We sell cleaning equipment under our own brand to hotels, clubs and swim schools, and have it made under contract.
We want a corded robotic cleaner that scrubs and vacuums the floor, walls and waterline of commercial pools.

1. Volume: 6,000 a year.
2. Cost: at most 420 euros ex works, without the poolside supply.
3. Pools up to 25 m long and 5 m deep. Sealed parts must stand 0.5 bar and meet IP68.
4. Power comes from the poolside unit that we already stock: 27 V, 6.6 A at most. Its 30 m floating cable is 15 mm thick, with two 2.5 mm² cores, a data core and a 22 mm three-pin plug. The robot is rated 24 V, 150 W. The cable must not wind up as the robot turns.
5. Travel at 13 m/min or more.
6. Pump at least 15 m³/h through at least 6,500 cm² of 50 micron filter.
7. Climb tiled walls, and travel sideways along the waterline, in a direction that the user can choose.
8. Weigh no more than 15 kg dry. As carried, with any handle upright, fit within 600 x 600 mm and 650 mm of height.
9. One person lifts it out. The lifting point must take 300 N while the robot still drains. People will also haul it in by the cable, with 100 N, and this must not load the electrical connection.
10. Pool staff empty the filter and change worn scrubbing surfaces by hand, without tools.
11. Work in chlorinated or salted water up to 35 °C, and stand in the sun beside the pool.
12. A 12 mm test finger must not reach the pump through its outlet.

**Design reasoning**

**Holding to a wall with almost no weight**

The wall sets the layout. A robot that climbs must weigh little under water, and something must press it to the tiles. I trim it with closed-cell foam to sink with about 3 N, an estimate to be checked in a tank. The pump blows straight out of the top, so its jet pushes the robot onto whatever it drives on. At the brief's 15 m³/h through an 87 mm outlet, ρQ²/A gives 2.9 N, and the robot would need a friction coefficient above 1. At 17 m³/h it gives 3.8 N and needs 0.8. I aim for 17, and put a ring of wet PVA sponge on each brush roller for grip.

An axial impeller suits this large flow at low pressure, and sits directly on an upright motor in the middle. It is 72 mm across, with a 26 mm hub and a 36 mm pitch. At 2,800 rpm it would move 21 m³/h without slip, so 17 asks for 80 % of that. I estimate 0.19 N m with a full bag, against the motor's 0.3 N m.

**Two motors for travel, steering and four brushes**

Separate brush motors would add motors, shaft seals and cost. Instead each side has one gearmotor and one toothed track, which turns the front and rear brushes of that side. The robot rolls on the brushes. One brush across the full width would tie the two tracks together and stop it from steering, so each roller is split in the middle and its halves turn freely on a fixed 10 mm stainless axle.

The gearmotor gives 2.6 N m at 54 rpm. From a 24-tooth pulley to 28-tooth end wheels the brushes turn at 46 rpm, and on a 53 mm radius that is 15.4 m/min. The track's lugs clear a flat floor by about 5.6 mm.

A track that ran straight from the pulley to the end wheels would wrap the pulley by only about 50°, or three teeth. Two guide rollers press it down beside the pulley and bring the wrap to about 150°, or ten teeth. They also stretch it. The track is 25 x 4 mm TPU without cords, fitted 1.5 % long and held at 60 N, so it needs no tensioner.

A pulley on the gearmotor's own shaft would put the preload of both track runs, about 120 N, 61 mm out from the motor's face, or 7 N m on its bearings and seals. So the pulley runs on a 6805 bearing on a stub of the chassis. A loose 14 mm hexagon shaft brings it nothing but torque.

**Room for the dirt**

The impeller and its tube fill the middle of the top, so a filter that lifts out upward would have to open round them. I take the filter out from below instead, on a lid with two inlet slots. Rubber flaps over the slots keep the dirt in when the pump stops. The bag rises in two lobes, before and behind the motor unit. Plain lobes in that room would give about 4,800 cm². With pleats, two bands 338 mm wide and 1.05 m long, plus the gussets, come to about 7,700 cm². Two bent stainless hoops hold the bag up.

**Keeping three motors dry**

Three separate housings would need three lids and three cable entries. One box of glass-filled PP holds all three motors and the control board, with one cable socket. At 0.5 bar from inside, its lid sees 107 x 317 mm x 0.05 MPa = 1,700 N, or 94 N on each of 18 screws. The 3 mm gasket cord is squeezed by a fifth in its groove. Every shaft leaves through two greased lip seals. The gearmotors' screws clamp on steel sleeves, because plastic under a screw creeps.

Plastic would also hold in the pump motor's heat, about 13 W by estimate. That motor hangs on a turned, hard-anodised aluminium flange, whose neck stands in the pumped water.

The 30 m cable has 0.42 Ω there and back, so at 6.6 A it drops 2.8 V and leaves 24 V. Pump, tracks and logic take about 5 A at most in steady running. Above 6.4 A the controller slows the pump, so that both tracks keep their peak torque. The cable is clamped in a rubber sleeve inside the chassis wall, ahead of the plug, and a bought swivel in the line lets it untwist.

A swivel with a plug-in coupler would carry the whole 100 N haul in its contacts. So both cables are wired into this one, each clamped in a gland, and a collar on its spindle passes the pull to its housing. At 100 N the collar bears with 0.3 MPa and the spindle's neck sees 0.7 MPa, which acetal, yielding at about 65 MPa, carries easily. At a friction coefficient of 0.3, a gland that grips 20 mm of cable needs 0.35 MPa of squeeze. This swivel costs more than a plain one. With its foam collar it weighs about 280 g and displaces 310 cm³, so it floats with 0.3 N. One that sank would drag on a robot that itself sinks with only 3 N.

**A handle that steers**

A rigid upright handle would lift the robot but do nothing at the waterline. This one holds two blocks of foam and swings freely, so it floats up as the robot climbs. Its two pivots sit at opposite ends of slots in the side panels, 50 mm off centre, which turns it 13° from square and pushes the robot sideways. Pressing both latches lets the pivots change ends and reverses the direction.

If all 300 N came on one pivot, its 17.6 mm shank would press on the slot's edge, which a bevel thins to 2 mm, with 8.5 MPa. The grip bar, taken as simply held over 456 mm, sees about 6 MPa. ASA yields at about 45 MPa, so the bar holds. But the round shank meets the slot's straight edge on a narrow strip, where Hertz's formula gives a peak near 90 MPa. It may dent there, so the bevel must shrink.

**Making and opening it**

At 6,000 a year nearly every plastic piece is injection moulded. ASA goes on the large outer pieces, PP and acetal on most that run in water, and 316 stainless on most wetted metal. Most walls are 2.5 to 4 mm, with 0.6° to 1° of draft, and the chassis has two cores, which part at its waist and draw out of the top and bottom. Both side panels come from one tool, with an extra pin for the cable hole. The grip bar is cut from an extrusion, and the sponge rings from tube, which is grooved and slit.

The motor unit is built and leak-tested first, then lowered onto four posts in the chassis. Drive shafts, cable, trim and shell follow, then rails and rollers, pulleys, tracks and guide rollers. The side panels close the running gear. Handle, screen, bag and lid come last. To empty the bag, staff turn two catches. Brush skins wrap round their tubes and button together, so they change in place. A closed sponge ring would need the roller out, so each is slit and closed by a 12 mm hook-and-loop strap in a groove, which leaves 20 of its 34 mm on the tiles. Pulled to 5 N, the strap presses the ring on its tube with 31 N in all. At a friction coefficient of 0.3 that passes 0.29 N m, and climbing, with 3 N on four rings, needs 0.04 N m each. The motor box opens from below, once the bag and the screen are off.

**Against the brief**

- Cost: not costed, and to be priced against 420 euros before release. Shared brush drive, tracks without tensioners and the common panel tool serve it.
- Depth and IP68: to be tested, each box and swivel at 0.5 bar.
- Supply: steady draw is about 120 W, within 150 W. Short peaks reach 156 W, 6.4 A at 24.3 V. That is slightly over the rating, which is for steady running, but within the supply's 6.6 A.
- Cable: 30 m reaches all of a 25 x 12.5 m pool from the middle of a long side. From the middle of one end, the far corners need 25.8 m across and 5 m down, 0.8 m too much, so the buyer must be asked to keep the supply by a long side. Whether the swivel turns freely enough to stop it winding up is to be tested.
- Speed: met, 15.4 m/min against 13.
- Flow: 17 m³/h expected against 15, to be tested. Filter: met, about 7,700 cm² of 50 micron felt against 6,500.
- Climbing and waterline travel: to be tested. A friction need of 0.8 leaves little to spare on slimy tiles. If it slips, more foam must trim it below 3 N.
- Mass: expected, but not shown. I specify 13.6 kg against 15, my sum of the pieces with the cable swivel. The first one must be weighed.
- Size as carried: met, about 500 long, 525 wide and 575 mm high, within 600 x 600 x 650. Set down dry, the handle falls to its stop and reaches out beyond the brushes.
- Lifting: the bar holds 300 N; the slots' edges, the screwed joints of the handle and the panels' pegs and snaps are to be tested.
- Cable pull: not shown yet. The swivel's collar and neck hold by the sums above, but the robot's clamp needs 0.5 MPa on its 14 mm of cable. The clamp keeps the pull off the plug in the robot, and the swivel's glands, housing and collar keep it off the slip rings. Slip in the sleeve and in the glands is to be tested.
- Service without tools: met for bag, brush skins and sponge rings, whose straps open and close by hand. Whether the straps hold in wet sponge has to be tested.
- Water and sun: materials chosen for both, but the latch springs are 304, which pits in salted water, and must become 316. Acetal in chlorine and box temperature in 35 °C water are to be tested. The controller stops the motors at 75 °C.
- Test finger: met. The largest opening passes a 10.8 mm circle, under the finger's 12.

The track is the other weak spot. In a hard jam, 6 N m pulls 187 N at the pulley, more than twice the 60 N preload, so one run goes slack and teeth may jump. The controller must limit each drive to under 3.8 N m, or 120 N. TPU without cords will also lose some tension with age, and what is left must be measured before release.

design.py (build123d, millimetres) builds the pieces and their assembly, and ends with product, the parts list, where each made piece names the folder of its shop programs. Its other words: bodies: what moves as one, the first standing still; joins: how the copies of a body hold; joints: a tree, each at 0 in the pose drawn; holds_by: the pair that keeps a setting, or hand, or load; stops: copies that meet at the end of a range; couples: gears, screws, belts and cables; rolls: how it runs on the floor; springs: their two ends; cables: drawn only; order: each copy with the way it comes from, and how far; show: about six seconds of the product at work; slack: loose by nature, but captive; along: threaded on before the wire is fixed; in_place: wound, tied or threaded where it sits; limbs: a latch, tab or flap that bends as part of its piece; yearly: how many are made in a year; spec: the ratings, loads, sizes and flows of such a product; drives: what moves each axis. Part 1 of 3:

FILE: design.py
"""Z = 0 is the face that it runs on. It heads along +y, and the cable enters on its right (+x).
Pieces are drawn in the robot's own frame (x forward, y to the left, z up), and side pieces in a side frame
(x along the robot, y up, z outward from the middle plane)."""
import math
from functools import cache

from build123d import *


ADD, CUT, KEEP = Mode.ADD, Mode.SUBTRACT, Mode.INTERSECT
STANDING = (Align.CENTER, Align.CENTER, Align.MIN)
QUADRANTS = [(1, 1), (-1, 1), (-1, -1), (1, -1)]
DRAFT, FINE_DRAFT, SHUT_OFF = 1.0, 0.6, 3.0  # the last on edges past which one half of a mould shuts on the other
WALL, THIN_WALL = 3.0, 2.5
LEAD_IN = 0.5
CORNER_R, ROOT_R = 1.5, 0.8  # inside corners between walls, and at the roots of ribs and bosses
COVE_SINK = 0.03  # the edges of a lofted radius run out under the faces that it joins
PILOT = {2.9: 2.3, 3.5: 2.8, 4.2: 3.3}  # cored holes for thread-forming screws
CLEAR = {2.9: 3.2, 3.5: 3.9, 4.2: 4.6, 3: 3.4, 4: 4.5, 5: 5.5}

# Running gear
AXLE_X, AXLE_Z = 197, 53
RAIL_IN, RAIL_T, RAIL_H, RAIL_SEAT, RAIL_POST_D, RAIL_SCREWS = 228.5, 4, 46, 213, 11, [(-62, AXLE_Z), (62, AXLE_Z)]
RAIL_FLOAT = 0.6  # each way in the slot of the rail's second post; the two mouldings differ by 0.45 at most
AXLE_D, AXLE_END, AXLE_THREAD, AXLE_DRILL = 10, 230.5, 13, 18
AXLE_FLATS, AXLE_FLAT_L = 8, 7
DRIVE_Z = 145
TRACK_IN, TRACK_W, BELT, LUG_H, TOOTH_H = 200, 25, 4, 8, 2.6
TOOTH_PITCH, TEETH_A_LUG, LUGS = 8.4, 3, 45  # pitched as fitted, in the middle of the belt, where bending leaves its length alone
WHEEL_TEETH, PULLEY_TEETH = 28, 24
WHEEL_R, PULLEY_R = (teeth * TOOTH_PITCH / math.tau - BELT / 2 for teeth in (WHEEL_TEETH, PULLEY_TEETH))
GUIDE_X, GUIDE_Z, GUIDE_R = 72, 122, 24
# The track is drawn at its free length, this far into wheels and guide rollers. Fitted it is 1.5 % longer, which holds it at 60 N
WHEEL_TAKE_UP, GUIDE_TAKE_UP = 1, 3
GUIDE_PIN_D, GUIDE_PIN_L, GUIDE_PIN_FROM, ROLLER_IN, ROLLER_W, ROLLER_PLAY = 10, 40, 191.8, 199, 27, 0.4
GUIDES = [(-GUIDE_X, GUIDE_Z), (GUIDE_X, GUIDE_Z)]
PULLEY_IN, PULLEY_W, PULLEY_BOSS = 199, 29.5, 3.5
BEARING_IN, BEARING_BORE, BEARING_RACE, BEARING_D, BEARING_W, BEARING_SEAT = 209, 25, 28.8, 37, 7, 36.92  # 6805
SHAFT_FROM, SHAFT_L, SHAFT_FLATS, SHAFT_BORE, SHAFT_SOCKET, SHAFT_PLAY = 174, 55, 14, 10.5, 14.5, 0.2
DRIVE_PIN_AT, DRIVE_PIN_D, SLOT_W, SLOT_DEPTH, STUB_BORE, STUB_RIB_X = 181, 4, 4.2, 10, 19.2, 14

# Brushes
BRUSH_R, FINS, FIN_ROOT, FIN_TIP, RIB_PITCH, RIB_T = 53, 16, 2.4, 1.4, 13, 1.6
TUBE_FROM, TUBE_TO, TUBE_R, TUBE_DRAFT = 1.7, 199.5, 30, 0.55
RING_FROM, RING_TO, SKIN_FROM, SKIN_TO = 110, 144, 3, 194
STRAP_D, STRAP_W, STRAP_T, STRAP_GROOVE, RING_SLIT = 86, 12, 2.5, 14, 0.6  # where it overlaps, the strap still lies 5 mm below the sponge's face
SKIN_STRETCH, RING_BORE, SPLINES, SPLINE_LAND, SPLINE_H, SPLINE_TURN = 0.8, 60, 4, 0.8, 0.8, 45 + 180 / FINS
FLOOD_D, FLOOD_R, BRUSH_PLAY = 6, 23.5, 0.7
TAB_PITCH, TAB_NECK, TAB_HEAD, TAB_GAP, TAB_T = 2 * RIB_PITCH, 5, 11, 1.1, 5
WHEEL_W, WHEEL_FLANGE_R, WHEEL_FLANGE_T, TUBE_FLANGE_R = 28, 38.5, 2, 44
WHEEL_HUB, SPIGOT_L, KEY_W, KEY_L = 22, 18, 8, 10
BUSH_D, BUSH_L, BUSH_FLANGE_D, BUSH_FLANGE = 14, 15, 20, 1.5

# Chassis: rows of height, half length and bow of the end wall
CHASSIS_BOTTOM, WAIST, CHASSIS_WALL = 22, 88, 3.5
CHASSIS_ROWS = [(WAIST, 125, 1.5), (115, 154, 6), (155, 185, 13), (192, 204, 15), (210, 210.5, 15), (226, 211, 15)]
WAIST_Y, WAIST_R, WAIST_WALL, RIM_Y, RIM_R = 192, 14, 4, 194.3, 42
WAIST_FLARE, WAIST_BLEND = 40, 6
BOW_AT = 160  # the half width at which a bow is measured
FLUTE_YS, FLUTE_W, FLUTE_DEPTH, FLUTE_TOP = (0, 22, 44, 88, 110, 132), 11, 0.8, 204
SHELL_SCREW_X, SHELL_SCREW_Y, NOTCH_W = 197, 66, 16
POST_X, POST_Y, POST_BOTTOM, POST_PILOT = 45, 181, 72, 7
POST_FLOAT, POST_SLOT = 0.7, 5  # each way in the slots at each end of box and screen, which differ from the chassis by 1.15 at most
PANEL_PEGS, PEG_D, PEG_SEAT, PEG_MOUTH = [(-98, 192), (98, 192)], 9, 200, 213
SNAP_X, SNAP_Y, SNAP_W, SNAP_T, SNAP_BARB, SNAP_ROOT, SNAP_TIP = 36, 198.5, 12, 3.5, 0.8, 205, 185
DRAIN_X, DRAIN_Z, DRAIN_D, DRAIN_VALVE_D = 89.5, 60, 33, 38
CABLE_X, CABLE_Z, CABLE_D, GROMMET_D, GROMMET_NECK = -75, 178, 15, 44, 26
SLEEVE_D, CLAMP_BORE, CLAMP_L, CLAMP_T, CLAMP_SCREW_X = 21, 19.4, 14, 4, 17.5

CABLE_LOOP = [(CABLE_X, -250, CABLE_Z), (-57, -330, 175), (-26, -399, 183), (19, -457, 206), (68, -493, 237), (147, -511, 305), (210, -465, 408), (267, -395, 518), (290, -368, 555)]
CABLE_SWIVEL_L, CABLE_SWIVEL_R, CABLE_FLOAT_R = 170, 21, 30

# Seam trim: heights at the corners and in the raised middle
TRIM_LOW, TRIM_HIGH, TRIM_STEP = (209, 223), (219, 237), (92, 104)
TRIM_PLAN, TRIM_W = (212.5, 15, 196, 41), 7.8
TRIM_SQUEEZE, TONGUE_W, TONGUE_H, TONGUE_GRIP = 0.2, 1.6, 3, 0.1
CHASSIS_TONGUE, SHELL_TONGUE = (4, 3.8), (2.9, 4.2)  # how far inside the trim's face they run, at the corners and in the middle

# Shell: rows of height, half length, bow, half width, corner radius, rise of the middle panel and its half width
SHELL_TOP = 332
SHELL_ROWS = [(215, 212, 15, 194, 39, 8, 96), (250, 194.5, 15, 193, 46, 10, 100), (290, 165, 13, 191.7, 52, 9, 108),
              (322, 137, 7, 190.6, 50, 5, 118), (SHELL_TOP, 126, 3.5, 190, 46, 1.5, 121), (SHELL_TOP, 113, 3, 184, 42, 0.4, 121)]
SCOOP_ZS, SCOOP_H, SCOOP_DEPTH, SCOOP_X, SCOOP_Y = (241, 276), 24, 6, 90, 128
DISH_R, DISH_FLAT_R, DISH_TOP = 99, 82, 338
GRILLE_SPIGOT, SPRUE_X, SPRUE_POCKET = 2.8, 53.5, (9, 0.9)
OUTLET_D, GRILLE_R, GRILLE_T, EAR_Y, EAR_R, SPOKES, SPOKE_T, GRILLE_RING_R, GRILLE_BORE = 96, 59, 3.5, 60, 19, 12, 1.7, 31.4, 87
PAD_BASE = [(21, 190, 3), (105, 190, 38), (120, 117, 3), (38, 129, 10)]
PAD_CROWN = [(25, 188, 4), (94, 188, 32), (103, 123, 5), (43, 133, 9)]
PAD_H, PAD_GROOVES, PAD_GROOVE_R = 11, (56, 73, 90), 8
PAD_ROWS = [(0, 0, 0), (4, 0.3, 0), (8, 0.65, 0), (10, 0.85, 0.7), (PAD_H, 1, 2.5)]  # height, share of the way to the crown, inset
PAD_STUDS, PAD_VENT, STUD_D = [(42, 173), (80, 171)], (72, 148), 6

# Side panels: the outline of the face, and how far out each face lies
PANEL_BACK, PANEL_UPPER, PANEL_FACE, PANEL_CHEEK, PANEL_DRAFT = 195.5, 217, 236, 240, 10
PANEL_HALF = [(268, 25, 26), (172, 129, 60), (127, 156, 9), (74, 293, 24)]
LEDGE_R, LEDGE_LOW, LEDGE_SLOPE, CHEEK_AT, CHEEK_R, CHEEK_STEP, PANEL_BLEND = 292, 207, 23, (316, 28), 178, 1.5, 4
SKIRT_END, LIP = 107, 228.4
SLOT_Z, SLOT_L, SLOT_H, SWIVEL_X = 247, 122, 18, 50
LATCH_W, LATCH_TOP, LATCH_SKIRT, LATCH_TRAVEL, LATCH_BAR_X, LATCH_BAR = 36, 300, 277, 18, 38.5, (223, 251)
LATCH_PLANE, LATCH_BRIDGE, LATCH_STEM, LATCH_STOP = 205, 211, PANEL_BACK + 3, 261
ABUTMENT_Y, ABUTMENT_SIZE, ABUTMENT_T, ABUTMENT_TIP, ABUTMENT_PLAY = 228, 10, 2, 208, 0.4
SPRING_SEAT, SPRING_D, SPRING_WIRE = 198, 8, 0.7
FLOAT_PEG, FLOAT_PEG_END = (128, 125), 210
FLOAT_OUTLINE = [(98, 109, 4), (181, 109, 3), (166, 125, 20), (121, 152, 10), (106, 205, 5), (50, 202, 5), (50, 148, 5), (98, 148, 20)]

# Handle, in a side frame on its axis: y along the arm, z outward. Rows of z, half width, top, bottom, crown and fullness
HANDLE_SKEW = math.degrees(math.atan2(SWIVEL_X, PANEL_UPPER))
HANDLE_SWING, HANDLE_LIMIT = 70, 83
ARM_SEAM, ARM_OUT, ARM_IN, ARM_IN_AT_PIVOT, ARM_BOSS, ARM_PIN = 244, 262, 228, 237, 225, 110
ARM_HALF = [(13.5, -14, 13), (24.5, 100, 900), (27.5, 196, 900), (21, 318, 5)]
HOUSING_ROWS = [(72, 24, 316, 269, 4, 0.8), (92, 37, 317.5, 249, 8, 0.62), (140, 54, 322, 211, 14, 0.53),
                (200, 61, 326.5, 192, 17.5, 0.52), (ARM_SEAM, 62.5, 328, 189, 17.7, 0.52)]
CAP_TOP, CAP_SHOULDER, CAP_ROWS = 258, 20, [(0, 0), (0.4, 0.1), (0.7, 0.4), (1, 1)]
FACET_X, FACET_TOP, FACET_END, LUG_Y, LUG_Z, LUG_D = 43, 259, 212, 250, 205, 13
BAR_SECTION, BAR_GROOVES, BAR_PORTS = (21, 313, 272, 3, 0.8), (285, 294, 303), (283, 301)
SWIVEL_D, SWIVEL_FLATS, SWIVEL_HEAD, SWIVEL_HEAD_D = 17.8, 15, 210, 26
HOUSING_VENT, HOUSING_DRAIN = (24, 1.6), 1.5

# Motor unit
BOX_X, BOX_Y, BOX_BOTTOM, BOX_TOP, BOX_WALL = 52, 157, 104, 215, 3.5
FLANGE_X, FLANGE_Y, FLANGE_T = 66, 171, 4.4
BOX_SCREW_X, BOX_SCREW_PITCH, HAUNCH = 60.5, 45, 4
BOX_SIDE_SCREWS = [(s * BOX_SCREW_X, k * BOX_SCREW_PITCH) for s in (-1, 1) for k in range(-3, 4)]
BOX_END_SCREWS = [(i * 39, j * 165.5) for i, j in QUADRANTS]
BOX_SCREWS = BOX_SIDE_SCREWS + BOX_END_SCREWS
GASKET_X, GASKET_Y, GASKET_R, GASKET_CORD, GASKET_GROOVE, GROOVE_R = 53.5, 158.5, 9.5, 3, (3.8, 2.4), 0.4
GEARMOTOR_FACE, GEARMOTOR_HOLES, GEARMOTOR_SHAFT, END_WALL = 151, 48, 37, 2.8
GEAR_SHAFT_D, GEAR_PILOT, SEAL_D, SEAL_W = 10, 16, 19, 7
LIMITER_D, LIMITER_L, LIMITER_RING, LIMITER_GLAND = 7, 8, 1.5, (9.4, 2)
GLAND_LEAD, GLAND_ANGLE, GLAND_BLEND = 1.1, 18, 0.3  # the lead-in of an O-ring, ISO 3601-2
PUMP_FACE, PUMP_HOLES, PUMP_SHAFT, PUMP_SHAFT_D, PUMP_FLAT, PUMP_SEAL_D, PUMP_PILOT_L = 203, 36, 80, 8, 3.5, 16, 14
NECK_D, NECK_PITCH, NECK_TOP, NECK_RELIEF, NECK_COLLAR, NECK_RING, NECK_GLAND = 32, 1.5, 231, 29.7, 217.5, 2, (37.6, 1.55)
DISC_D, DISC_PEG, DISC_PEG_D, COUNTERBORE = 64, (25.5, 0), 4, (8, 4.5)
BOARD_Y, BOARD_Z, BOARD_SIZE, BOARD_HOLES, BOARD_T = 93, BOX_BOTTOM + 3.5, (84, 96), (72, 84), 1.6
TOWER_Y, TOWER_TOP, TOWER_BORE, SOCKET_D, SOCKET_FLAT = -80, 249, 25, 16, 7
# 17 m3/h at 2800 rpm; it takes 0.15 N m with a clean bag and 0.19 with a full one
IMPELLER_Z, IMPELLER_R, IMPELLER_HUB, IMPELLER_PITCH, BLADES, BLADE_SPAN, BLADE_T = 274, 36, 13, -36, 3, 100, 2.4  # left-handed blades
TOWER_PITCH, TOWER_THREAD, TOWER_TAPPED, PLUG_ROOM, PLUG_D, PLUG_BUSH_L = 1.5, 9, 12, 23.5, 22, 12.5
SACHET, SACHET_Y = (50, 70, 12.8), -100
VENT_W, VENT_DEPTH, DUCT_EAR_D = 6, 4, 20
DUCT_BOTTOM, DUCT_MOUTH, DUCT_THROAT, THROAT_R, DUCT_R, DUCT_FLANGE_R = BOX_TOP + 1, 260, 283, IMPELLER_R + 1, 44, 56
CAGE_RS, CAGE_RIBS, CAGE_FOOT_R = (70, 50), 10, 39.2  # long ribs, and short ones between them that keep fingers out
SCREEN_X, SCREEN_Y, SCREEN_TOP = 71, 174.5, 99

# Bottom lid and bag
LID_Z, LID_GAP, LID_HEM, LID_HEM_H, LID_ROOT_R = 33, 0.6, (113, 169), 14, 0.7
HEM_T, HEM_H, HEM_LIP, HEM_SQUEEZE = 1.5, 11, 0.7, 0.3
INLET_X, INLET_SIZE, FLAP_X, FLAP_L, FLAP_T, FLAP_SCREW_X, FLAP_SCREW_YS = 88, (18, 220), (76, 110), 232, 1.5, 105.5, (-95, 0, 95)
CATCH_Y, CATCH_REACH, CATCH_T, CATCH_BUSH_D, CATCH_BUSH_L, CATCH_FLANGE = 160, 34, 3.5, 7.4, 5.5, 2
HOOP_X, HOOP_Y, HOOP_TOP, HOOP_D, HOOP_WALL, HOOP_R, HOOP_TAPPED = 104, 150, 296, 5, 1.2, 30, 8
FELT, BAG_BEND, BAG_TOP = 1, 4, HOOP_TOP + HOOP_D / 2
BAG_OUTER = [(LID_HEM[0], 36.5), (LID_HEM[0], 100), (166, 198), (160, 240)]
BAG_PLEATS = [(149, 240), (149, 175), (138, 175), (138, 268), (127, 268), (124, 126), (LID_HEM[0], 126)]
BAG_INNER = [(LID_HEM[0], BAG_TOP), (95, BAG_TOP), (76, 58)]

RIGHT = Location((0, 0, 0), (90, 0, 0))
LEFT = Location((0, 0, 0), (0, 0, 180)) * RIGHT
SIDES = [RIGHT, LEFT]
ENDS = [Rot(0, 0, 0), Rot(0, 0, 180)]


# ---------------------------------------------------------------- sketches and features

def lean(height, degrees=DRAFT):
    return abs(height) * math.tan(math.radians(degrees))


def between(a, b, share):
    return a + (b - a) * share


def oblong(half_x, half_y, r=0, x=0, y=0):
    return [(x + i * half_x, y + j * half_y, r) for i, j in QUADRANTS]


def both_halves(half):
    return half + [(-x, *rest) for x, *rest in reversed(half)]


def outline(points, z=0.0, grow=0.0):
    """The face within corners (x, y, radius), offset outward by grow."""
    if sum(a[0] * b[1] - b[0] * a[1] for a, b in zip(points, points[1:] + points[:1])) < 0:
        points = points[::-1]
    spots, corners = [Vector(p[0], p[1], z) for p in points], []
    for k, point in enumerate(points):
        a, b = (spots[k] - spots[k - 1]).normalized(), (spots[(k + 1) % len(spots)] - spots[k]).normalized()
        turn = math.atan2(a.cross(b).Z, a.dot(b))
        tip = spots[k] + Vector(a.Y + b.Y, -a.X - b.X) * (grow / (1 + a.dot(b)))
        radius = max(point[2] + grow * math.copysign(1, turn), 0.3) if point[2:] and point[2] else 0
        reach = radius * math.tan(abs(turn) / 2)
        corners.append((tip - a * reach, a, tip + b * reach, radius))
    edges = []
    for (start, way, end, radius), following in zip(corners, corners[1:] + corners[:1]):
        if radius:
            edges.append(Edge.make_tangent_arc(start, way, end))
        edges.append(Edge.make_line(end, following[0]))
    return Face(Wire(edges))


def lofted(faces, ruled=False):
    return Solid.make_loft([face.outer_wire() for face in faces], ruled)


def drafted(points, z0, z1, draft=DRAFT, grow=0.0):
    """An outline drawn from z0 to z1, narrowing by its draft."""
    return lofted([outline(points, z0, grow), outline(points, z1, grow - lean(z1 - z0, draft))], ruled=True)


def pad(points, z0, z1, draft=DRAFT, grow=0.0, mode=ADD):
    add(drafted(points, z0, z1, draft, grow), mode=mode)


def pin(d, z0, z1, mode=ADD):
    with Locations((0, 0, min(z0, z1))):
        Cylinder(d / 2, abs(z1 - z0), align=STANDING, mode=mode)


def boss(d, z0, z1, draft=FINE_DRAFT, mode=ADD):
    """A round of d at z0 that narrows toward z1."""
    radii = (d / 2, d / 2 - lean(z1 - z0, draft))[::1 if z1 > z0 else -1]
    with Locations((0, 0, min(z0, z1))):
        Cone(*radii, abs(z1 - z0), align=STANDING, mode=mode)


def pilot(screw, z0, z1):
    """The cored hole of a thread-forming screw that enters at z0."""
    boss(PILOT[screw] + lean(z1 - z0, FINE_DRAFT), z0, z1, mode=CUT)


def mouth(d, z, inward, size=LEAD_IN):
    """The lead-in of a bore d whose mouth lies at z."""
    boss(d + 2 * size, z, z + math.copysign(size + 0.1, inward), 45, CUT)


def slotted(d, play, z0, z1, draft=0.0, mode=CUT):
    """A round of d at z0, drawn out by play each way along y."""
    pad(oblong(d / 2, d / 2 + play, d / 2 - 0.05), z0, z1, draft, mode=mode)


def spin(points, mode=ADD):
    """Revolves a half section of (radius, z, corner radius) about z."""
    revolve(Plane.XZ * outline(points), Axis.Z, mode=mode)


def footed(d, z0, z1, draft=FINE_DRAFT, root=ROOT_R):
    """A boss that stands on a flat wall at z0, with a radius at its root."""
    r, sunk = d / 2, z0 - math.copysign(0.5, z1 - z0)
    section = [(0, sunk), (r + root + 0.1, sunk), (r + root + 0.1, z0), (r, z0, root), (r - lean(z1 - z0, draft), z1), (0, z1)]
    add(Solid.revolve(Plane.XZ * outline(section), 360, Axis.Z))


def flatted(d, flat, z0, z1, draft=0.8, mode=CUT):
    """A D-shaped hole or hub that has its size at z0 and widens toward z1."""
    ends = []
    for z, grow in ((z0, 0), (z1, lean(z1 - z0, draft))):
        r, y = d / 2 + grow, flat + grow
        a, b = (Vector(side * math.sqrt(r ** 2 - y ** 2), y, z) for side in (-1, 1))
        ends.append(Face(Wire([Edge.make_three_point_arc(a, (0, -r, z), b), Edge.make_line(b, a)])))
    add(lofted(ends, ruled=True), mode=mode)


def inside_corners(part, where=lambda at: True):
    """The edges at which two faces meet in a sharp inside corner, and whose middle lies where asked."""
    sides = {}
    for face in part.faces():
        for edge in face.edges():
            sides.setdefault(edge, []).append((face, edge))
    corners = []
    for edge, pair in sides.items():
        if len(pair) == 2 and where(edge @ 0.5):
            a, b = (face.normal_at(edge @ 0.5) for face, _ in pair)
            if a.get_angle(b) > 50 and a.cross(b).dot(pair[0][1] % 0.5) < 0:
                corners.append(edge)
    return corners


def hexagon(flats, r=0):
    """The corners of a hexagon, with flats toward +y and -y."""
    return [(flats / math.sqrt(3) * math.cos(k * math.pi / 3), flats / math.sqrt(3) * math.sin(k * math.pi / 3), r) for k in range(6)]


def smooth(rows, count):
    """Rows along the parabolic spline that the given rows steer."""
    mids = [rows[0]] + [[(u + v) / 2 for u, v in zip(a, b)] for a, b in zip(rows[1:-2], rows[2:-1])] + [rows[-1]]
    out = []
    for i in range(count):
        s = i * (len(rows) - 2) / (count - 1)
        k = min(int(s), len(rows) - 3)
        out.append([between(between(a, b, s - k), between(b, c, s - k), s - k) for a, b, c in zip(mids[k], rows[k + 1], mids[k + 1])])
    return out


def slopes(rows, i):
    """How fast column i changes along column 0, at each row."""
    pairs = [(rows[max(k - 1, 0)], rows[min(k + 1, len(rows) - 1)]) for k in range(len(rows))]
    return [(b[i] - a[i]) / (b[0] - a[0]) for a, b in pairs]


def row_at(rows, z):
    a, b = next((a, b) for a, b in zip(rows, rows[1:]) if a[0] <= z <= b[0])
    return [between(u, v, (z - a[0]) / (b[0] - a[0])) for u, v in zip(a, b)]


def plan(z, x, bow, y, r, rise=0, middle=0):
    """The body's outline at height z: bowed ends, straight sides, round corners, and a raised middle panel on each end."""
    big = BOW_AT ** 2 / (2 * bow)
    on_end = lambda at, out=0: (x - big + math.sqrt(big ** 2 - at ** 2) + out, at)
    centre_x = x - big + math.sqrt((big - r) ** 2 - (y - r) ** 2)
    tangent = (y - r) * big / (big - r)
    corner = [on_end(tangent), (centre_x + r * math.cos(0.9), y - r + r * math.sin(0.9)), (centre_x, y)]
    if rise:
        side = [[on_end(middle - 6, rise), on_end(middle + 6)], [on_end(middle + 6), on_end((middle + 6 + tangent) / 2), on_end(tangent)], corner]
    else:
        side = [corner]
    flip = lambda run: [(u, -v) for u, v in reversed(run)]
    front = [*map(flip, reversed(side)), [flip(side[0])[-1], on_end(0, rise), side[0][0]], *side, [corner[-1], (-centre_x, y)]]
    runs = [[Vector(s * u, s * v, z) for u, v in run] for s in (1, -1) for run in front]
    return Face(Wire([Edge.make_line(*run) if len(run) == 2 else Edge.make_three_point_arc(*run) for run in runs]))


def under_seam(heights):
    """All that lies below an edge of the trim."""
    half = [(300, -50), (300, heights[0]), (TRIM_STEP[1], heights[0]), (TRIM_STEP[0], heights[1])]
    return Solid.extrude(Plane.YZ * outline(both_halves(half), -300), (600, 0, 0))


def trim_plan(z, inset=0.0):
    x, bow, y, r = TRIM_PLAN
    return plan(z, x - inset, bow, y - inset, r - inset)


def rim_tongue(heights, insets, way, width=TONGUE_W, room=0.0):
    """The tongue of a rim that stands up (way 1) or down (-1) into the trim. It is broken at the steps."""
    runs = []
    for z, inset, middle in zip(heights, insets, (False, True)):
        outer, inner = (lofted([trim_plan(z, inset + side * width / 2), trim_plan(z + way * (TONGUE_H + room), inset + side * (width / 2 - 0.2))], ruled=True) for side in (-1, 1))
        ends = drafted(oblong(300, TRIM_STEP[0] - 2 + room if middle else TRIM_STEP[1] + 2 - room), 0, 300, 0)
        runs += ((outer - inner) & ends if middle else outer - inner - ends).solids()
    return runs


def shield(z, half, top, bottom, crown, full, inset=0.0):
    """The section of the handle: a crowned top, round shoulders and flanks that close in below."""
    r = max(min(half / 6, 9) - inset, 1.5)
    half, top, bottom = half - inset, top - inset, bottom + inset
    fall = 2 * crown / half
    shoulder, flank = top - crown, top - crown - r
    start = (half - r, shoulder + r * fall)
    right = [[(0, top), (half - r - (top - start[1]) / fall, top), start], [start, (half, shoulder), (half, flank)],
             [(half, flank), (half, between(flank, bottom, full)), (half * full, bottom), (0, bottom)]]
    runs = right + [[(-u, v) for u, v in reversed(run)] for run in reversed(right)]
    return Face(Wire([Edge.make_bezier(*[Vector(u, v, z) for u, v in run]) for run in runs]))


def toothed(teeth, radius):
    """The outline of a track wheel, with a gap toward +y."""
    gap = [(2.5, radius), (1.5, radius - 3), (-1.5, radius - 3), (-2.5, radius)]
    turns = [math.pi / 2 + math.tau * k / teeth for k in range(teeth)]
    return [(r * math.cos(a - w / radius), r * math.sin(a - w / radius)) for a in turns for w, r in gap]


# ---------------------------------------------------------------- chassis, trim and shell

def chassis_rows(wall=0.0):
    rows, out = smooth(CHASSIS_ROWS, 7), []
    for (z, x, bow), slope in zip(rows, slopes(rows, 1)):
        share = (z - WAIST) / (rows[-1][0] - WAIST)
        side = wall / CHASSIS_WALL * between(WAIST_WALL, 3.3, share)
        end = side if z == WAIST else wall * math.hypot(1, slope)
        out.append((z, x - end, bow, between(WAIST_Y, RIM_Y, share) - side, between(WAIST_R, RIM_R, share) - side))
    return out


@cache
def chassis_body(wall=0.0):
    return lofted([plan(*row) for row in chassis_rows(wall)])


def skirt_plan(z, wall=0.0, grow=0.0):
    """The straight foot of the chassis: its outside narrows downward, its inside widens."""
    _, x, bow, y, r = chassis_rows(wall)[0]
    grow += lean(WAIST - z, FINE_DRAFT) * (1 if wall else -1)
    return plan(z, x + grow, bow, y + grow, r + grow)


def side_wall(z, wall=0.0):
    """How far out the chassis' side wall lies at height z."""
    rows = chassis_rows(wall)
    return row_at(rows, z)[3] if z > WAIST else rows[0][3] + lean(WAIST - z, FINE_DRAFT) * (1 if wall else -1)


@cache
def chassis_side_holes():
    """The openings in both side walls."""
    inner = WAIST_Y - WAIST_WALL - 1
    with BuildPart() as holes:
        with Locations(*SIDES):
            with Locations((0, DRIVE_Z)):
                boss(STUB_BORE, BEARING_IN + BEARING_W, inner)
            with Locations(*GUIDES):
                pin(GUIDE_PIN_D - 0.05, GUIDE_PIN_FROM, ROLLER_IN)
            with Locations((-SNAP_X, SNAP_Y), (SNAP_X, SNAP_Y)):
                pad(oblong(SNAP_W / 2, SNAP_T / 2 - 0.3, y=-SNAP_BARB - 0.17), inner, ROLLER_IN, -FINE_DRAFT)
            with Locations((-DRAIN_X, DRAIN_Z), (DRAIN_X, DRAIN_Z)):
                boss(DRAIN_D, ROLLER_IN - 5, inner, 2)
                boss(10, inner, ROLLER_IN, 2, CUT)
                with PolarLocations(0, 2, 45, 180):
                    pad(oblong(DRAIN_D / 2 + 1, 1.5), inner, ROLLER_IN, 2, mode=CUT)
                pin(4, inner, ROLLER_IN)
            pad(oblong(23, 2, 1, y=LID_Z - CATCH_T + 1.9), inner, ROLLER_IN, -FINE_DRAFT)
        with Locations(RIGHT * Pos(CABLE_X, CABLE_Z)):
            pin(GROMMET_NECK, inner, ROLLER_IN)
    return holes.part


def notch(grow, top):
    """The recess under each shell screw."""
    back = SHELL_SCREW_X - 5.5
    return drafted([(back, -NOTCH_W / 2, 3), (230, -NOTCH_W / 2), (230, NOTCH_W / 2), (back, NOTCH_W / 2, 3)], top, 150, -DRAFT, grow)


NOTCH_PLACES = [end * Pos(0, y) for end in ENDS for y in (-SHELL_SCREW_Y, SHELL_SCREW_Y)]
SHELL_SCREWS = [(i * SHELL_SCREW_X, j * SHELL_SCREW_Y) for i, j in QUADRANTS]
POSTS = [(i * POST_X, j * POST_Y) for i, j in QUADRANTS]
PILOTED_POSTS = [(x, y) for x, y in POSTS if x > 0]  # the front pair sets the motor unit square, and lets it in one way round


def chassis_foot():
    """The straight foot, with the stops of the bottom lid and the posts of the motor unit."""
    with BuildPart() as posts:
        for end in (BOX_BOTTOM, POST_BOTTOM):
            with Locations(*POSTS):
                boss(10, WAIST, end)
            with Locations(*[(i * POST_X, j * (POST_Y + 6.5)) for i, j in QUADRANTS]):
                pad(oblong(1.4, 2.6), WAIST, end, FINE_DRAFT)
        with Locations(*PILOTED_POSTS):
            boss(POST_PILOT, BOX_BOTTOM, BOX_BOTTOM + 2, 3)
        with Locations(*POSTS):
            for end in (BOX_BOTTOM + 2, POST_BOTTOM):
                pilot(4.2, end, WAIST)
    stop = LID_Z + WALL + HEM_T - HEM_SQUEEZE
    with BuildPart() as foot:
        loft([skirt_plan(z) for z in (CHASSIS_BOTTOM, WAIST)], ruled=True)
        loft([skirt_plan(z, CHASSIS_WALL) for z in (CHASSIS_BOTTOM, WAIST)], ruled=True, mode=CUT)
        with Locations(*[(i * (CHASSIS_ROWS[0][1] - 6), j * y) for i, j in QUADRANTS for y in (45, 125)]):
            pad(oblong(3.8, 1.5), WAIST, stop, FINE_DRAFT)
        with Locations(*[(i * 26, j * (WAIST_Y - 9.25)) for i, j in QUADRANTS]):
            pad(oblong(1.5, 7.25), WAIST, stop, FINE_DRAFT)
        fillet(inside_corners(foot.part, lambda at: at.Z > stop + 1 and abs(at.X) < POST_X), ROOT_R)
        with Locations(*[(i * STUB_RIB_X, j * (WAIST_Y - 7.5)) for i, j in QUADRANTS]):  # ribs behind the pulleys' stubs
            pad(oblong(1.7, 7.2), WAIST, DRIVE_Z + 40, FINE_DRAFT)
        add(posts.part)
    return foot.part


def waist_cove():
    """The radius where an end wall flares out from the foot, behind the brushes."""
    (_, x, bow), ribs = CHASSIS_ROWS[0], []
    for y in (k * (WAIST_Y - WAIST_R - 3) / 2 for k in range(-2, 3)):
        foot = x - bow * (y / BOW_AT) ** 2 - 3 * COVE_SINK
        section = [(foot - 1, WAIST - 4), (foot, WAIST - 4), (foot, WAIST, WAIST_BLEND), (foot + lean(3, WAIST_FLARE), WAIST + 3), (foot, WAIST + 3)]
        ribs.append(Plane.XZ * outline(section, -y))
    return lofted(ribs)


def chassis_stubs():
    """The stub of the pulley's bearing, the sockets of the guide pins and the panel's pegs, and the posts of the side rail."""
    root, end = WAIST_Y - 1.2, BEARING_IN + BEARING_W
    with BuildPart() as stubs:
        with Locations((0, DRIVE_Z)):
            boss(BEARING_BORE - 0.05, BEARING_IN, root, -DRAFT)
            pin(BEARING_BORE - 0.05, BEARING_IN, end)
            boss(BEARING_BORE - 0.05, end, end + LEAD_IN, 45)
            boss(STUB_BORE, end, end + LEAD_IN, -FINE_DRAFT, CUT)
            with PolarLocations(0, 6):  # their ends are the shoulder of the inner ring
                add(lofted([outline(oblong((tip - 11) / 2, half, x=(tip + 11) / 2), z) for tip, half, z in ((22, 1.3, root), (BEARING_RACE / 2 - 0.2, 1.1, BEARING_IN))], ruled=True))
        with Locations(*GUIDES):
            boss(GUIDE_PIN_D + 7, root, ROLLER_IN)
            mouth(GUIDE_PIN_D - 0.05, ROLLER_IN, -1)
        with Locations(*PANEL_PEGS):
            boss(PEG_D + 5, root, PEG_MOUTH)
            boss(PEG_D + 0.3, PEG_SEAT, PEG_MOUTH, -FINE_DRAFT, CUT)
            boss(PEG_D - 2, PEG_SEAT, root + 3.5, mode=CUT)
            mouth(PEG_D + 0.6, PEG_MOUTH, -1)
        with Locations(*RAIL_SCREWS):
            boss(RAIL_POST_D, RAIL_SEAT, root, -FINE_DRAFT)
            pilot(4.2, RAIL_SEAT, root + 2)
    return stubs.part


@cache
def make_chassis():
    roof = TRIM_LOW[1] - WALL
    with BuildPart() as flutes:
        with Locations(*[end * Pos(0, y) for end in ENDS for y in sorted({*FLUTE_YS, *(-y for y in FLUTE_YS)})]):
            pad(oblong(45, FLUTE_W / 2, x=188), FLUTE_TOP, WAIST + 5, -DRAFT)
        add(chassis_body(FLUTE_DEPTH), mode=CUT)
    with BuildPart() as room:
        add(chassis_body(CHASSIS_WALL))
        with Locations(*NOTCH_PLACES):
            add(notch(WALL, TRIM_LOW[1] + 10), mode=CUT)
    with BuildPart() as chassis:
        add(chassis_body())
        add(under_seam(TRIM_LOW), mode=KEEP)
        with Locations(*NOTCH_PLACES):
            add(notch(0, roof), mode=CUT)
        with Locations(*SHELL_SCREWS):
            pin(CLEAR[4.2], roof - 1, TRIM_LOW[1] + 1, CUT)
        add(room.part, mode=CUT)
        fillet(inside_corners(chassis.part, lambda at: at.Z < roof - 1), CORNER_R)
        add(chassis_foot())
        fillet(inside_corners(chassis.part, lambda at: abs(at.Y) > POST_Y + 4 and any(abs(abs(at.X) - x) < 3 for x in (STUB_RIB_X, POST_X))), ROOT_R)
        with Locations(*SIDES):
            add(chassis_stubs())
        fillet(inside_corners(chassis.part, lambda at: abs(abs(at.Y) - side_wall(at.Z)) < 0.15), CORNER_R)
        with Locations(*ENDS):
            add(waist_cove())
        add(chassis_side_holes(), mode=CUT)
        add(flutes.part, mode=CUT)
        add(rim_tongue(TRIM_LOW, CHASSIS_TONGUE, 1))
    return chassis.part


TRIM_UNDER, TRIM_OVER = [z - TRIM_SQUEEZE for z in TRIM_LOW], [z + TRIM_SQUEEZE for z in TRIM_HIGH]


@cache
def make_seam_trim():
    """Squeezed between the two rims, whose tongues it grips."""
    with BuildPart() as trim:
        extrude(trim_plan(TRIM_LOW[0] - 1), 40, dir=(0, 0, 1))
        extrude(trim_plan(TRIM_LOW[0] - 1, TRIM_W), 40, dir=(0, 0, 1), mode=CUT)
        add(under_seam(TRIM_OVER), mode=KEEP)
        add(under_seam(TRIM_UNDER), mode=CUT)
        with Locations((0, PANEL_BACK + 4.7), (0, -PANEL_BACK - 4.7)):
            pad(oblong(116, 5), TRIM_LOW[0] - 1, TRIM_HIGH[0] + 1, 0, mode=CUT)
        with Locations(*SHELL_SCREWS):  # eyes round the shell's bosses
            pin(16, TRIM_UNDER[1], TRIM_LOW[1] + WALL)
            pin(9.4, TRIM_UNDER[1], TRIM_LOW[1] + WALL, CUT)
        add(rim_tongue(TRIM_UNDER, CHASSIS_TONGUE, 1, TONGUE_W - TONGUE_GRIP, 0.5), mode=CUT)
        add(rim_tongue(TRIM_OVER, SHELL_TONGUE, -1, TONGUE_W - TONGUE_GRIP, 0.5), mode=CUT)
    return trim.part


def shell_rows(wall=0.0):
    rows = smooth(SHELL_ROWS, 13)
    angles = [math.atan(-slope) for slope in slopes(rows, 1)[:-1]] + [math.pi / 2]
    return [(z - wall * math.sin(a), x - wall * math.cos(a), bow, y - wall, r - wall, rise, middle) for (z, x, bow, y, r, rise, middle), a in zip(rows, angles)]


@cache
def shell_body(wall=0.0):
    """The dome with its dish and its stepped corners, less wall all round."""
    rows = shell_rows(wall)
    with BuildPart() as dome:
        loft([plan(*row) for row in rows])
        spin([(0, SHELL_TOP - 1 - wall), (DISH_R + 3 - wall / 5, SHELL_TOP - 1 - wall), (DISH_FLAT_R - wall / 5, DISH_TOP - wall), (0, DISH_TOP - wall)])
        for ledge in SCOOP_ZS:
            z0, z1 = ledge - wall, ledge + SCOOP_H
            steep = [(z, x + shift, bow, y + 1, r) for (z, x, bow, y, r, *_), shift in ((row_at(rows, z0), -SCOOP_DEPTH), (row_at(rows, z1), 1.5))]
            with BuildPart(mode=Mode.PRIVATE) as scoops:
                with Locations(*[(i * (SCOOP_X + 80), j * (SCOOP_Y + 40)) for i, j in QUADRANTS]):
                    pad(oblong(80, 40), z0, z1, -10, wall)
                loft([plan(*row) for row in steep], ruled=True, mode=CUT)
            add(scoops.part, mode=CUT)
    return dome.part


@cache
def make_shell():
    with BuildPart() as bosses:
        with Locations(*SHELL_SCREWS):
            boss(9, TRIM_LOW[1], 270, -FINE_DRAFT)
        add(shell_body(WALL / 2), mode=KEEP)
        with Locations(*SHELL_SCREWS):
            boss(PILOT[4.2] + 0.15, TRIM_LOW[1], 270, mode=CUT)
    with BuildPart() as shell:
        add(shell_body())
        add(under_seam(TRIM_HIGH), mode=CUT)
        add(shell_body(WALL), mode=CUT)
        add(bosses.part)
        add(rim_tongue(TRIM_HIGH, SHELL_TONGUE, -1))
        pin(OUTLET_D, SHELL_TOP - 5, DISH_TOP + 1, CUT)
        with Locations((0, -EAR_Y), (0, EAR_Y)):
            pin(CLEAR[4.2], SHELL_TOP - 5, DISH_TOP + 1, CUT)
        with Locations(*[(i * x, j * y) for i, j in QUADRANTS for x, y in PAD_STUDS]):
            pin(STUD_D, SHELL_TOP - 5, SHELL_TOP + 1, CUT)
        with Locations(*[(i * PAD_VENT[0], j * PAD_VENT[1]) for i, j in QUADRANTS]):  # air vents under the pads
            pin(12, SHELL_TOP - 5, SHELL_TOP + 1, CUT)
    return shell.part


@cache
def make_left_pad():
    with BuildPart() as flap:
        loft([outline([[between(u, v, share) for u, v in zip(a, b)] for a, b in zip(PAD_BASE, PAD_CROWN)], z, -inset) for z, share, inset in PAD_ROWS])
        with Locations(*[Location((x, 150, PAD_H + PAD_GROOVE_R - 2.6), (92.6, 0, 0)) for x in PAD_GROOVES]):
            Cylinder(PAD_GROOVE_R, 100, mode=CUT)
        pad([(32, 182, 3), (96, 182, 28), (104, 131, 3), (44, 138, 5)], 0, 4, 10, mode=CUT)
        with Locations(*PAD_STUDS):  # barbed studs through the shell
            boss(10, 0, 4.5, -5)
            pin(STUD_D, -WALL, 0)
            boss(STUD_D + 1.5, -WALL, -WALL - 4, 25)
    return flap.part


@cache
def make_right_pad():
    with BuildPart() as flap:
        add(make_left_pad())
        mirror(about=Plane.XZ, mode=Mode.REPLACE)
    return flap.part


@cache
def make_outlet_grille():
    bore, depth = GRILLE_BORE, GRILLE_SPIGOT
    with BuildPart() as grille:
        boss(2 * GRILLE_R, 0, GRILLE_T, 20)
        with Locations((0, -EAR_Y), (0, EAR_Y)):
            boss(2 * EAR_R, 0, GRILLE_T, 20)
        boss(OUTLET_D - 0.4, 0, -depth, 5)
        boss(bore, -depth, GRILLE_T, -DRAFT, CUT)
        boss(2 * GRILLE_RING_R + 3.6, -depth, GRILLE_T, 1.5)
        boss(2 * GRILLE_RING_R - 3.6, -depth, GRILLE_T, -1.5, CUT)
        boss(14, -depth, GRILLE_T, 1.5)
        boss(9, -depth, GRILLE_T - 2, mode=CUT)
        with PolarLocations(0, SPOKES):
            pad(oblong((bore / 2 - 4.5) / 2, SPOKE_T / 2, x=(bore / 2 + 6.5) / 2), -depth, GRILLE_T)
        with Locations((0, -EAR_Y), (0, EAR_Y)):
            pin(CLEAR[4.2], 0, GRILLE_T, CUT)
            boss(10, GRILLE_T, 2, 5, CUT)
        with Locations((-SPRUE_X, 0), (SPRUE_X, 0)):  # room for the vestige of the shell's sprue, either way round
            boss(SPRUE_POCKET[0], 0, SPRUE_POCKET[1], 20, CUT)
    return grille.part


DUCT_TOP = DISH_TOP - WALL


def duct_section(out):
    """The water's way past the impeller, grown by out: a throat, and a diffuser that widens to the grille."""
    return [(0, DUCT_MOUTH - DUCT_TOP), (THROAT_R + out - 0.15, DUCT_MOUTH - DUCT_TOP), (THROAT_R + out + 0.1, DUCT_THROAT - DUCT_TOP), (DUCT_R + out, 0), (0, 0)]


def dish_vents():
    """Notches that let the air out from under the shell's dish."""
    return [at * drafted(oblong(12, VENT_W / 2), 0, -VENT_DEPTH, 3) for at in PolarLocations(DUCT_R + 6, 2, 45)]


@cache
def make_impeller_tube():
    """Its ribs stand on the motor box and hold the bag and the cable off the intake, which is open all round."""
    foot = DUCT_BOTTOM - DUCT_TOP
    with BuildPart() as duct:
        spin(duct_section(THIN_WALL))
        pin(2 * DUCT_FLANGE_R, -THIN_WALL, 0)
        for tip, turn in zip(CAGE_RS, (0, 180 / CAGE_RIBS)):
            with PolarLocations((tip + CAGE_FOOT_R) / 2, CAGE_RIBS, turn):
                pad(oblong((tip - CAGE_FOOT_R) / 2, 0.55), foot, 0, -0.55)
        with Locations((0, -EAR_Y), (0, EAR_Y)):
            pin(DUCT_EAR_D, -THIN_WALL, 0)
            boss(9, 0, -15)
        fillet(inside_corners(duct.part), THIN_WALL / 2)
        with Locations((0, -EAR_Y), (0, EAR_Y)):
            pilot(4.2, 0, -15)
        spin(duct_section(0), CUT)
        mouth(2 * THROAT_R - 0.3, DUCT_MOUTH - DUCT_TOP, 1, 1)
        add(dish_vents(), mode=CUT)
    return duct.part


# ---------------------------------------------------------------- side panels

@cache
def panel_body(wall=0.0):
    """The panel as one solid, less wall under its face and flanks."""
    back, face, grow = PANEL_BACK - bool(wall), PANEL_FACE - wall, lean(PANEL_FACE - PANEL_BACK + bool(wall), PANEL_DRAFT) - wall
    cheek, blend = CHEEK_R + 7.5 - wall / 2, ROOT_R if wall else PANEL_BLEND
    with BuildPart() as rounds:
        with Locations(*[(s * CHEEK_AT[0], CHEEK_AT[1]) for s in (-1, 1)]):
            boss(2 * cheek, face - 1, back, -3)
            boss(2 * cheek, face - 1, face + 6, 56)
    with BuildPart() as cheeks:  # they stand proud of the face, and their step runs on over the flanks
        pad(both_halves(PANEL_HALF), back, PANEL_CHEEK - wall, PANEL_DRAFT, grow + CHEEK_STEP)
        fillet(cheeks.faces().sort_by(Axis.Z)[-1].edges(), blend)
        add(rounds.part, mode=KEEP)
    with BuildPart() as panel:
        pad(both_halves(PANEL_HALF), back, face, PANEL_DRAFT, grow)
        with Locations((0, LEDGE_LOW + LEDGE_R)):
            boss(2 * (LEDGE_R + wall - lean(PANEL_FACE - PANEL_UPPER, LEDGE_SLOPE)), PANEL_UPPER - wall, PANEL_CHEEK + 1, -LEDGE_SLOPE, CUT)
        upper = panel.faces().filter_by(Plane.XY).sort_by(Axis.Z)[1]
        fillet(upper.edges().sort_by(Axis.Y)[1:], 9 - wall)
        fillet(panel.faces().sort_by(Axis.Z)[-1].edges(), blend)
        add(cheeks.part)
    return panel.part


AXLE_SCREWS, CORNER_SEAT = [(-AXLE_X, AXLE_Z), (AXLE_X, AXLE_Z)], PANEL_CHEEK - 4
PANEL_TOP = PANEL_HALF[-1][1] + lean(PANEL_FACE - PANEL_BACK - THIN_WALL, PANEL_DRAFT)


def panel_skirt_cut():
    """What is left open round the wheels and under the track."""
    return drafted(oblong(300, 100, y=SKIRT_END - 100), LIP, PANEL_BACK - 60, -SHUT_OFF)


def ledge_cove():
    """The radius at the root of the ledge, as far as the upper face is flat."""
    root, high, half_turn = LEDGE_R - lean(PANEL_FACE - PANEL_UPPER, LEDGE_SLOPE) + COVE_SINK, 2, 18.5
    floor = PANEL_UPPER - COVE_SINK
    section = [(root - high, floor - 0.5), (root - high, floor), (root, floor, CORNER_R), (root + lean(high, LEDGE_SLOPE), floor + high), (root + high, floor)]
    ribs = [Pos(0, LEDGE_LOW + LEDGE_R) * Rot(0, 0, k * half_turn / 4 - 90) * (Plane.XZ * outline(section)) for k in range(-4, 5)]
    return lofted(ribs)


def latch_notch():
    return drafted(oblong(LATCH_W / 2 + 0.3, 40, y=SLOT_Z + SLOT_H / 2 + 39), PANEL_UPPER + 1, PANEL_BACK - 1, -FINE_DRAFT)


SNAP_CATCH = side_wall(SNAP_Y, CHASSIS_WALL) - 0.15

def snap_cuts():
    """The neck and the lead-in of a panel's tongue."""
    top = SNAP_T / 2 - lean(PANEL_FACE - WALL + 1 - SNAP_CATCH, FINE_DRAFT)
    neck = [(top - SNAP_BARB, SNAP_CATCH), (top - SNAP_BARB, PANEL_BACK - 1), (top + 0.2, PANEL_BACK), (5, PANEL_BACK), (5, SNAP_CATCH)]
    lead = [(top - 1.3, SNAP_TIP), (top + 0.2, SNAP_CATCH - 1), (5, SNAP_CATCH - 1), (5, SNAP_TIP)]
    return [Solid.extrude(Plane.YZ * outline(cut, -SNAP_W), (2 * SNAP_W, 0, 0)) for cut in (neck, lead)]


@cache
def make_side_panel():
    inner, slot_top = PANEL_FACE - WALL, SLOT_Z + SLOT_H / 2
    slot = oblong(SLOT_L / 2, SLOT_H / 2, SLOT_H / 2 - 0.05, y=SLOT_Z)
    with BuildPart() as guides:
        with Locations(*[(s * (LATCH_W / 2 + 1), 0) for s in (-1, 1)]):  # they start above the path of the swivel's head
            pad(oblong(2, 30, y=LATCH_STOP + 30), PANEL_UPPER - 1, PANEL_BACK, FINE_DRAFT, lean(PANEL_UPPER - 1 - PANEL_BACK, FINE_DRAFT))
        add(panel_body(WALL / 2), mode=KEEP)
        ramp = ((LATCH_W / 2 + 8, PANEL_UPPER - WALL + 0.1), (LATCH_W / 2 + 1.5, LATCH_BRIDGE))  # leads the head onto the bridge
        loft([outline(oblong(x, 3, y=slot_top + 3), z) for x, z in ramp], ruled=True)
    with BuildPart() as panel:
        add(panel_body())
        add(panel_body(WALL), mode=CUT)
        fillet(inside_corners(panel.part, lambda at: at.Y > SKIRT_END and panel_body(WALL / 2).is_inside(at)), ROOT_R)
        add(ledge_cove())
        add(panel_skirt_cut(), mode=CUT)
        pad(oblong(100, 5, y=PANEL_TOP + 5), PANEL_BACK, PANEL_UPPER, 0, mode=CUT)  # a land for the gate
        # shallow band down the middle, broken by a boss over the pulley
        for low, high in ((10, DRIVE_Z - 20), (DRIVE_Z + 17, LEDGE_LOW + 10)):
            pad(oblong(16, (high - low) / 2, y=(high + low) / 2), PANEL_FACE - 1, PANEL_FACE + 0.5, -60, mode=CUT)
        pad(oblong(14, 5, 4.5, y=DRIVE_Z - 1), PANEL_FACE - 1, PANEL_FACE + 0.5, -60, mode=CUT)
        # the handle's slot and the latch's channel
        pad(slot, PANEL_UPPER - 1, PANEL_UPPER + 0.2, -80, mode=CUT)
        pad(slot, PANEL_UPPER - WALL - 1, PANEL_UPPER, 0, mode=CUT)
        add(guides.part)
        add(latch_notch(), mode=CUT)
        bridge_top = LATCH_SKIRT - 0.5
        pad(oblong(LATCH_W / 2 + 1.5, (bridge_top - slot_top) / 2, y=(bridge_top + slot_top) / 2), LATCH_BRIDGE, LATCH_BRIDGE + THIN_WALL, 0)
        with Locations(*[(s * (LATCH_W / 2 - 0.5), bridge_top - 7) for s in (-1, 1)]):  # lips before the latch's stem
            pad(oblong(1.2, 7), LATCH_BRIDGE, LATCH_STEM + 0.4, FINE_DRAFT)
        # an abutment at each end of the latch's bar takes the handle's pull along the slot, below the path of the swivel's head
        tee = [(ABUTMENT_SIZE / 2, 0), (ABUTMENT_SIZE / 2, ABUTMENT_T), (ABUTMENT_T / 2, ABUTMENT_T, ROOT_R), (ABUTMENT_T / 2, ABUTMENT_SIZE)]
        with Locations(*[Pos(s * (LATCH_BAR_X + ABUTMENT_PLAY), ABUTMENT_Y) * Rot(0, 0, -s * 90) for s in (-1, 1)]):
            pad(both_halves(tee), PANEL_UPPER - WALL, ABUTMENT_TIP, FINE_DRAFT)
        fillet(inside_corners(panel.part, lambda at: 0 < abs(at.X) - LATCH_BAR_X < 2 * ABUTMENT_SIZE and abs(at.Y - ABUTMENT_Y) < ABUTMENT_SIZE), ROOT_R)
        cradle = [(7, SPRING_SEAT - 3), (7, SPRING_SEAT + 5), (4.4, SPRING_SEAT + 5), (4.4, SPRING_SEAT)]
        pad(both_halves(cradle), inner + 1, LATCH_PLANE - 6, FINE_DRAFT, lean(inner + 1 - LATCH_PLANE, FINE_DRAFT))
        with Locations(*AXLE_SCREWS):
            footed(16, PANEL_CHEEK - WALL, CORNER_SEAT - THIN_WALL)
            pin(CLEAR[5], CORNER_SEAT - THIN_WALL, PANEL_CHEEK, CUT)
            boss(11, PANEL_CHEEK, CORNER_SEAT, 5, CUT)
        # seats and bosses inside
        seat = ROLLER_IN + ROLLER_W + 2 * ROLLER_PLAY
        with Locations(*GUIDES):
            footed(GUIDE_PIN_D + 5, inner, seat)
            boss(GUIDE_PIN_D + 0.15, seat, inner, mode=CUT)
            mouth(GUIDE_PIN_D + 0.15, seat, 1, 1)
        with Locations(*PANEL_PEGS):
            footed(PEG_D + 2 * lean(inner - PEG_SEAT, FINE_DRAFT), inner, PEG_SEAT)
            boss(PEG_D - 3.4, PEG_SEAT, inner, mode=CUT)
        with Locations(*[(s * FLOAT_PEG[0], FLOAT_PEG[1]) for s in (-1, 1)]):
            footed(10, inner, FLOAT_PEG_END)
            boss(6, FLOAT_PEG_END, inner, mode=CUT)
        # two tongues snap behind the chassis wall; a finger from inside frees them
        with Locations((-SNAP_X, SNAP_Y), (SNAP_X, SNAP_Y)):
            pad(oblong(SNAP_W / 2, SNAP_T / 2), inner + 1, SNAP_TIP, FINE_DRAFT)
            pad(oblong(1.1, 4, y=-4), inner + 1, SNAP_ROOT, FINE_DRAFT)
            add(snap_cuts(), mode=CUT)
        fillet(inside_corners(panel.part, lambda at: abs(abs(at.X) - SNAP_X) < SNAP_W and abs(at.Y - SNAP_Y) < SNAP_W and at.Z > PANEL_BACK), ROOT_R)
    return panel.part


@cache
def make_cable_side_panel():
    with BuildPart() as panel:
        add(make_side_panel())
        with Locations((CABLE_X, CABLE_Z)):
            pin(GROMMET_NECK, PANEL_FACE - WALL - 1, PANEL_CHEEK, CUT)
    return panel.part


RAIL_OUT = RAIL_IN + RAIL_T


def axle_socket(start):
    """It takes the two flats of an axle, and holds it while its screws are driven."""
    with BuildPart() as socket:
        pin(AXLE_D + 0.2, start, AXLE_END)
        pad(oblong(AXLE_D, AXLE_FLATS / 2 + 0.08), start, AXLE_END, 0, mode=KEEP)
        boss(AXLE_D + 0.2 + 2 * LEAD_IN, start, start + LEAD_IN + 0.1, 45)
    return socket.part


@cache
def make_side_rail():  # carries the axles outside the track
    thrust = TUBE_TO + WHEEL_HUB + BUSH_FLANGE + BRUSH_PLAY
    half = [(AXLE_X + 16, AXLE_Z - 14, 13), (AXLE_X + 16, AXLE_Z + 14, 13), (100, AXLE_Z + RAIL_H / 2, 200)]
    with BuildPart() as rail:
        pad(both_halves([(100, AXLE_Z - RAIL_H / 2, 200), *half]), RAIL_OUT, RAIL_IN, 3)
        for end in (-1, 1):
            web = oblong(54, 15, 4, x=end * 98, y=AXLE_Z)
            add(drafted(web, RAIL_IN, RAIL_SEAT + 3) - drafted(web, RAIL_IN, RAIL_SEAT + 3, -DRAFT, -THIN_WALL))
        with Locations(RAIL_SCREWS[0]):  # this post locates the rail
            boss(RAIL_POST_D + 5, RAIL_SEAT - 3, RAIL_IN, -FINE_DRAFT)
            boss(RAIL_POST_D + 0.1, RAIL_SEAT, RAIL_SEAT - 3, -3, CUT)
            pin(CLEAR[4.2], RAIL_SEAT, RAIL_SEAT + THIN_WALL, CUT)
            boss(10, RAIL_SEAT + THIN_WALL, RAIL_OUT, -FINE_DRAFT, CUT)
        with Locations(Pos(*RAIL_SCREWS[1]) * Rot(0, 0, 90)):  # and this one, in a slot, keeps it level
            slotted(RAIL_POST_D + 5, RAIL_FLOAT, RAIL_SEAT - 3, RAIL_IN, -FINE_DRAFT, ADD)
            slotted(RAIL_POST_D + 0.1, RAIL_FLOAT, RAIL_SEAT, RAIL_SEAT - 3, -3)
            slotted(CLEAR[4.2], RAIL_FLOAT, RAIL_SEAT, RAIL_SEAT + THIN_WALL)
            slotted(10, RAIL_FLOAT, RAIL_SEAT + THIN_WALL, RAIL_OUT, -FINE_DRAFT)
        with Locations(*AXLE_SCREWS):
            boss(17, RAIL_IN, thrust)
            boss(14, RAIL_OUT, CORNER_SEAT - THIN_WALL)
            add(axle_socket(thrust), mode=CUT)
            pin(CLEAR[5], AXLE_END, CORNER_SEAT, CUT)
    return rail.part


BODY_FLOAT_T = PANEL_FACE - WALL - PANEL_BACK


@cache
def make_body_float():  # four of them trim the flooded robot to sink with about 3 N
    with BuildPart() as block:
        for end in (-BODY_FLOAT_T / 2, BODY_FLOAT_T / 2):
            pad(FLOAT_OUTLINE, 0, end, 1.5)
            with Locations(FLOAT_PEG):
                boss(9, 0, end, -DRAFT, CUT)
            with Locations(PANEL_PEGS[1]):
                boss(PEG_D + 5, 0, end, -DRAFT, CUT)
            with Locations((-CABLE_X, CABLE_Z)):
                boss(CABLE_D + 5, 0, end, -15, CUT)
    return block.part


@cache
def make_handle_latch():
    """A push button whose bar blocks the middle of the slot. Its stem goes round behind the swivel's head, which passes over the bar when it is pressed.

    Drawn across: x outward, y up, z along the slot.
    """
    low, top, face, stop = SLOT_Z - SLOT_H / 2, LATCH_TOP, PANEL_UPPER, SPRING_SEAT + LATCH_TRAVEL
    back, bar = PANEL_BACK, PANEL_UPPER - WALL - 1.7
    button = [(back, low), (bar, low), (bar, low + 3), (LATCH_STEM, low + 3), (LATCH_STEM, top - 3), (face - 2.8, top - 4.4), (face - 2.8, LATCH_SKIRT),
              (face + 0.4, LATCH_SKIRT), (face + 0.4, top - 1, 7), (back, top + 0.5)]
    with BuildPart() as latch:
        for way in (-1, 1):
            pad(button, 0, way * LATCH_W / 2, FINE_DRAFT)
            pad(oblong(1.4, (LATCH_BAR[1] - LATCH_BAR[0]) / 2, x=bar, y=sum(LATCH_BAR) / 2), 0, way * LATCH_BAR_X, FINE_DRAFT)
            # ears that stop under the guides, a runner on the shell, and the spring's guide
            pad(oblong(1.4, 6, x=back + 1.5, y=LATCH_STOP - 6), 0, way * (LATCH_W / 2 + 4), FINE_DRAFT, lean(LATCH_W / 2 + 1, FINE_DRAFT))
            pad(oblong(1.2, 19, x=back - 0.4, y=LATCH_SKIRT), 0, way * 1.9, FINE_DRAFT)
            pad(oblong(1.7, (low + 1 - stop) / 2, x=LATCH_PLANE, y=(low + 1 + stop) / 2), 0, way * 2.5, FINE_DRAFT)
    return latch.part


LATCH_SPRING_L = SLOT_Z - SLOT_H / 2 - SPRING_SEAT


@cache
def make_latch_spring():
    with BuildPart() as spring:
        pin(SPRING_D, 0, LATCH_SPRING_L)
        pin(SPRING_D - 2 * SPRING_WIRE, 0, LATCH_SPRING_L, CUT)
    return spring.part


@cache
def make_cable_grommet():
    neck, bore, length = GROMMET_NECK / 2, CABLE_D / 2, WALL + 5
    with BuildPart() as grommet:
        spin([(bore, -length), (neck - 1, -length), (neck + 0.8, -WALL - 1), (neck + 0.8, -WALL), (neck, -WALL),
              (neck, 0), (GROMMET_D / 2, 0), (GROMMET_D / 2, 3, 1.5), (bore + 3, 7, 2), (bore, 7)])
    return grommet.part


CLAMP_FACE = side_wall(CABLE_Z - CLAMP_T, CHASSIS_WALL)


@cache
def make_cable_sleeve():  # lines the chassis wall, and takes the clamp's squeeze
    neck, r, wall = GROMMET_NECK / 2 + 0.4, SLEEVE_D / 2, side_wall(CABLE_Z) - CLAMP_FACE - 0.3
    length = wall + CLAMP_L + 2
    with BuildPart() as sleeve:
        spin([(CABLE_D / 2, -length), (r - 1, -length), (r, 1 - length), (r, -wall), (neck - 1, -wall), (neck, 1 - wall), (neck, 0),
              (neck + 2.5, 0), (neck + 2.5, 1.8), (CABLE_D / 2, 1.8)])
    return sleeve.part


@cache
def make_cable_clamp():
    """One half of the strain relief. Its ears bear on the chassis wall when the cable is pulled."""
    reach, saddle = CLAMP_SCREW_X + 5.5, CLAMP_BORE / 2 + 3.3
    with BuildPart() as clamp:
        Cylinder(saddle, CLAMP_L, rotation=(90, 0, 0))
        pad(oblong(reach, CLAMP_L / 2, 2), 0, CLAMP_T)
        pad(oblong(reach, CLAMP_L / 2, 2), 0, saddle + 1, mode=KEEP)
        Cylinder(CLAMP_BORE / 2, CLAMP_L, rotation=(90, 0, 0), mode=CUT)
        with GridLocations(2 * CLAMP_SCREW_X, 0, 2, 1):
            pin(CLEAR[4], 0, saddle, CUT)
    return clamp.part
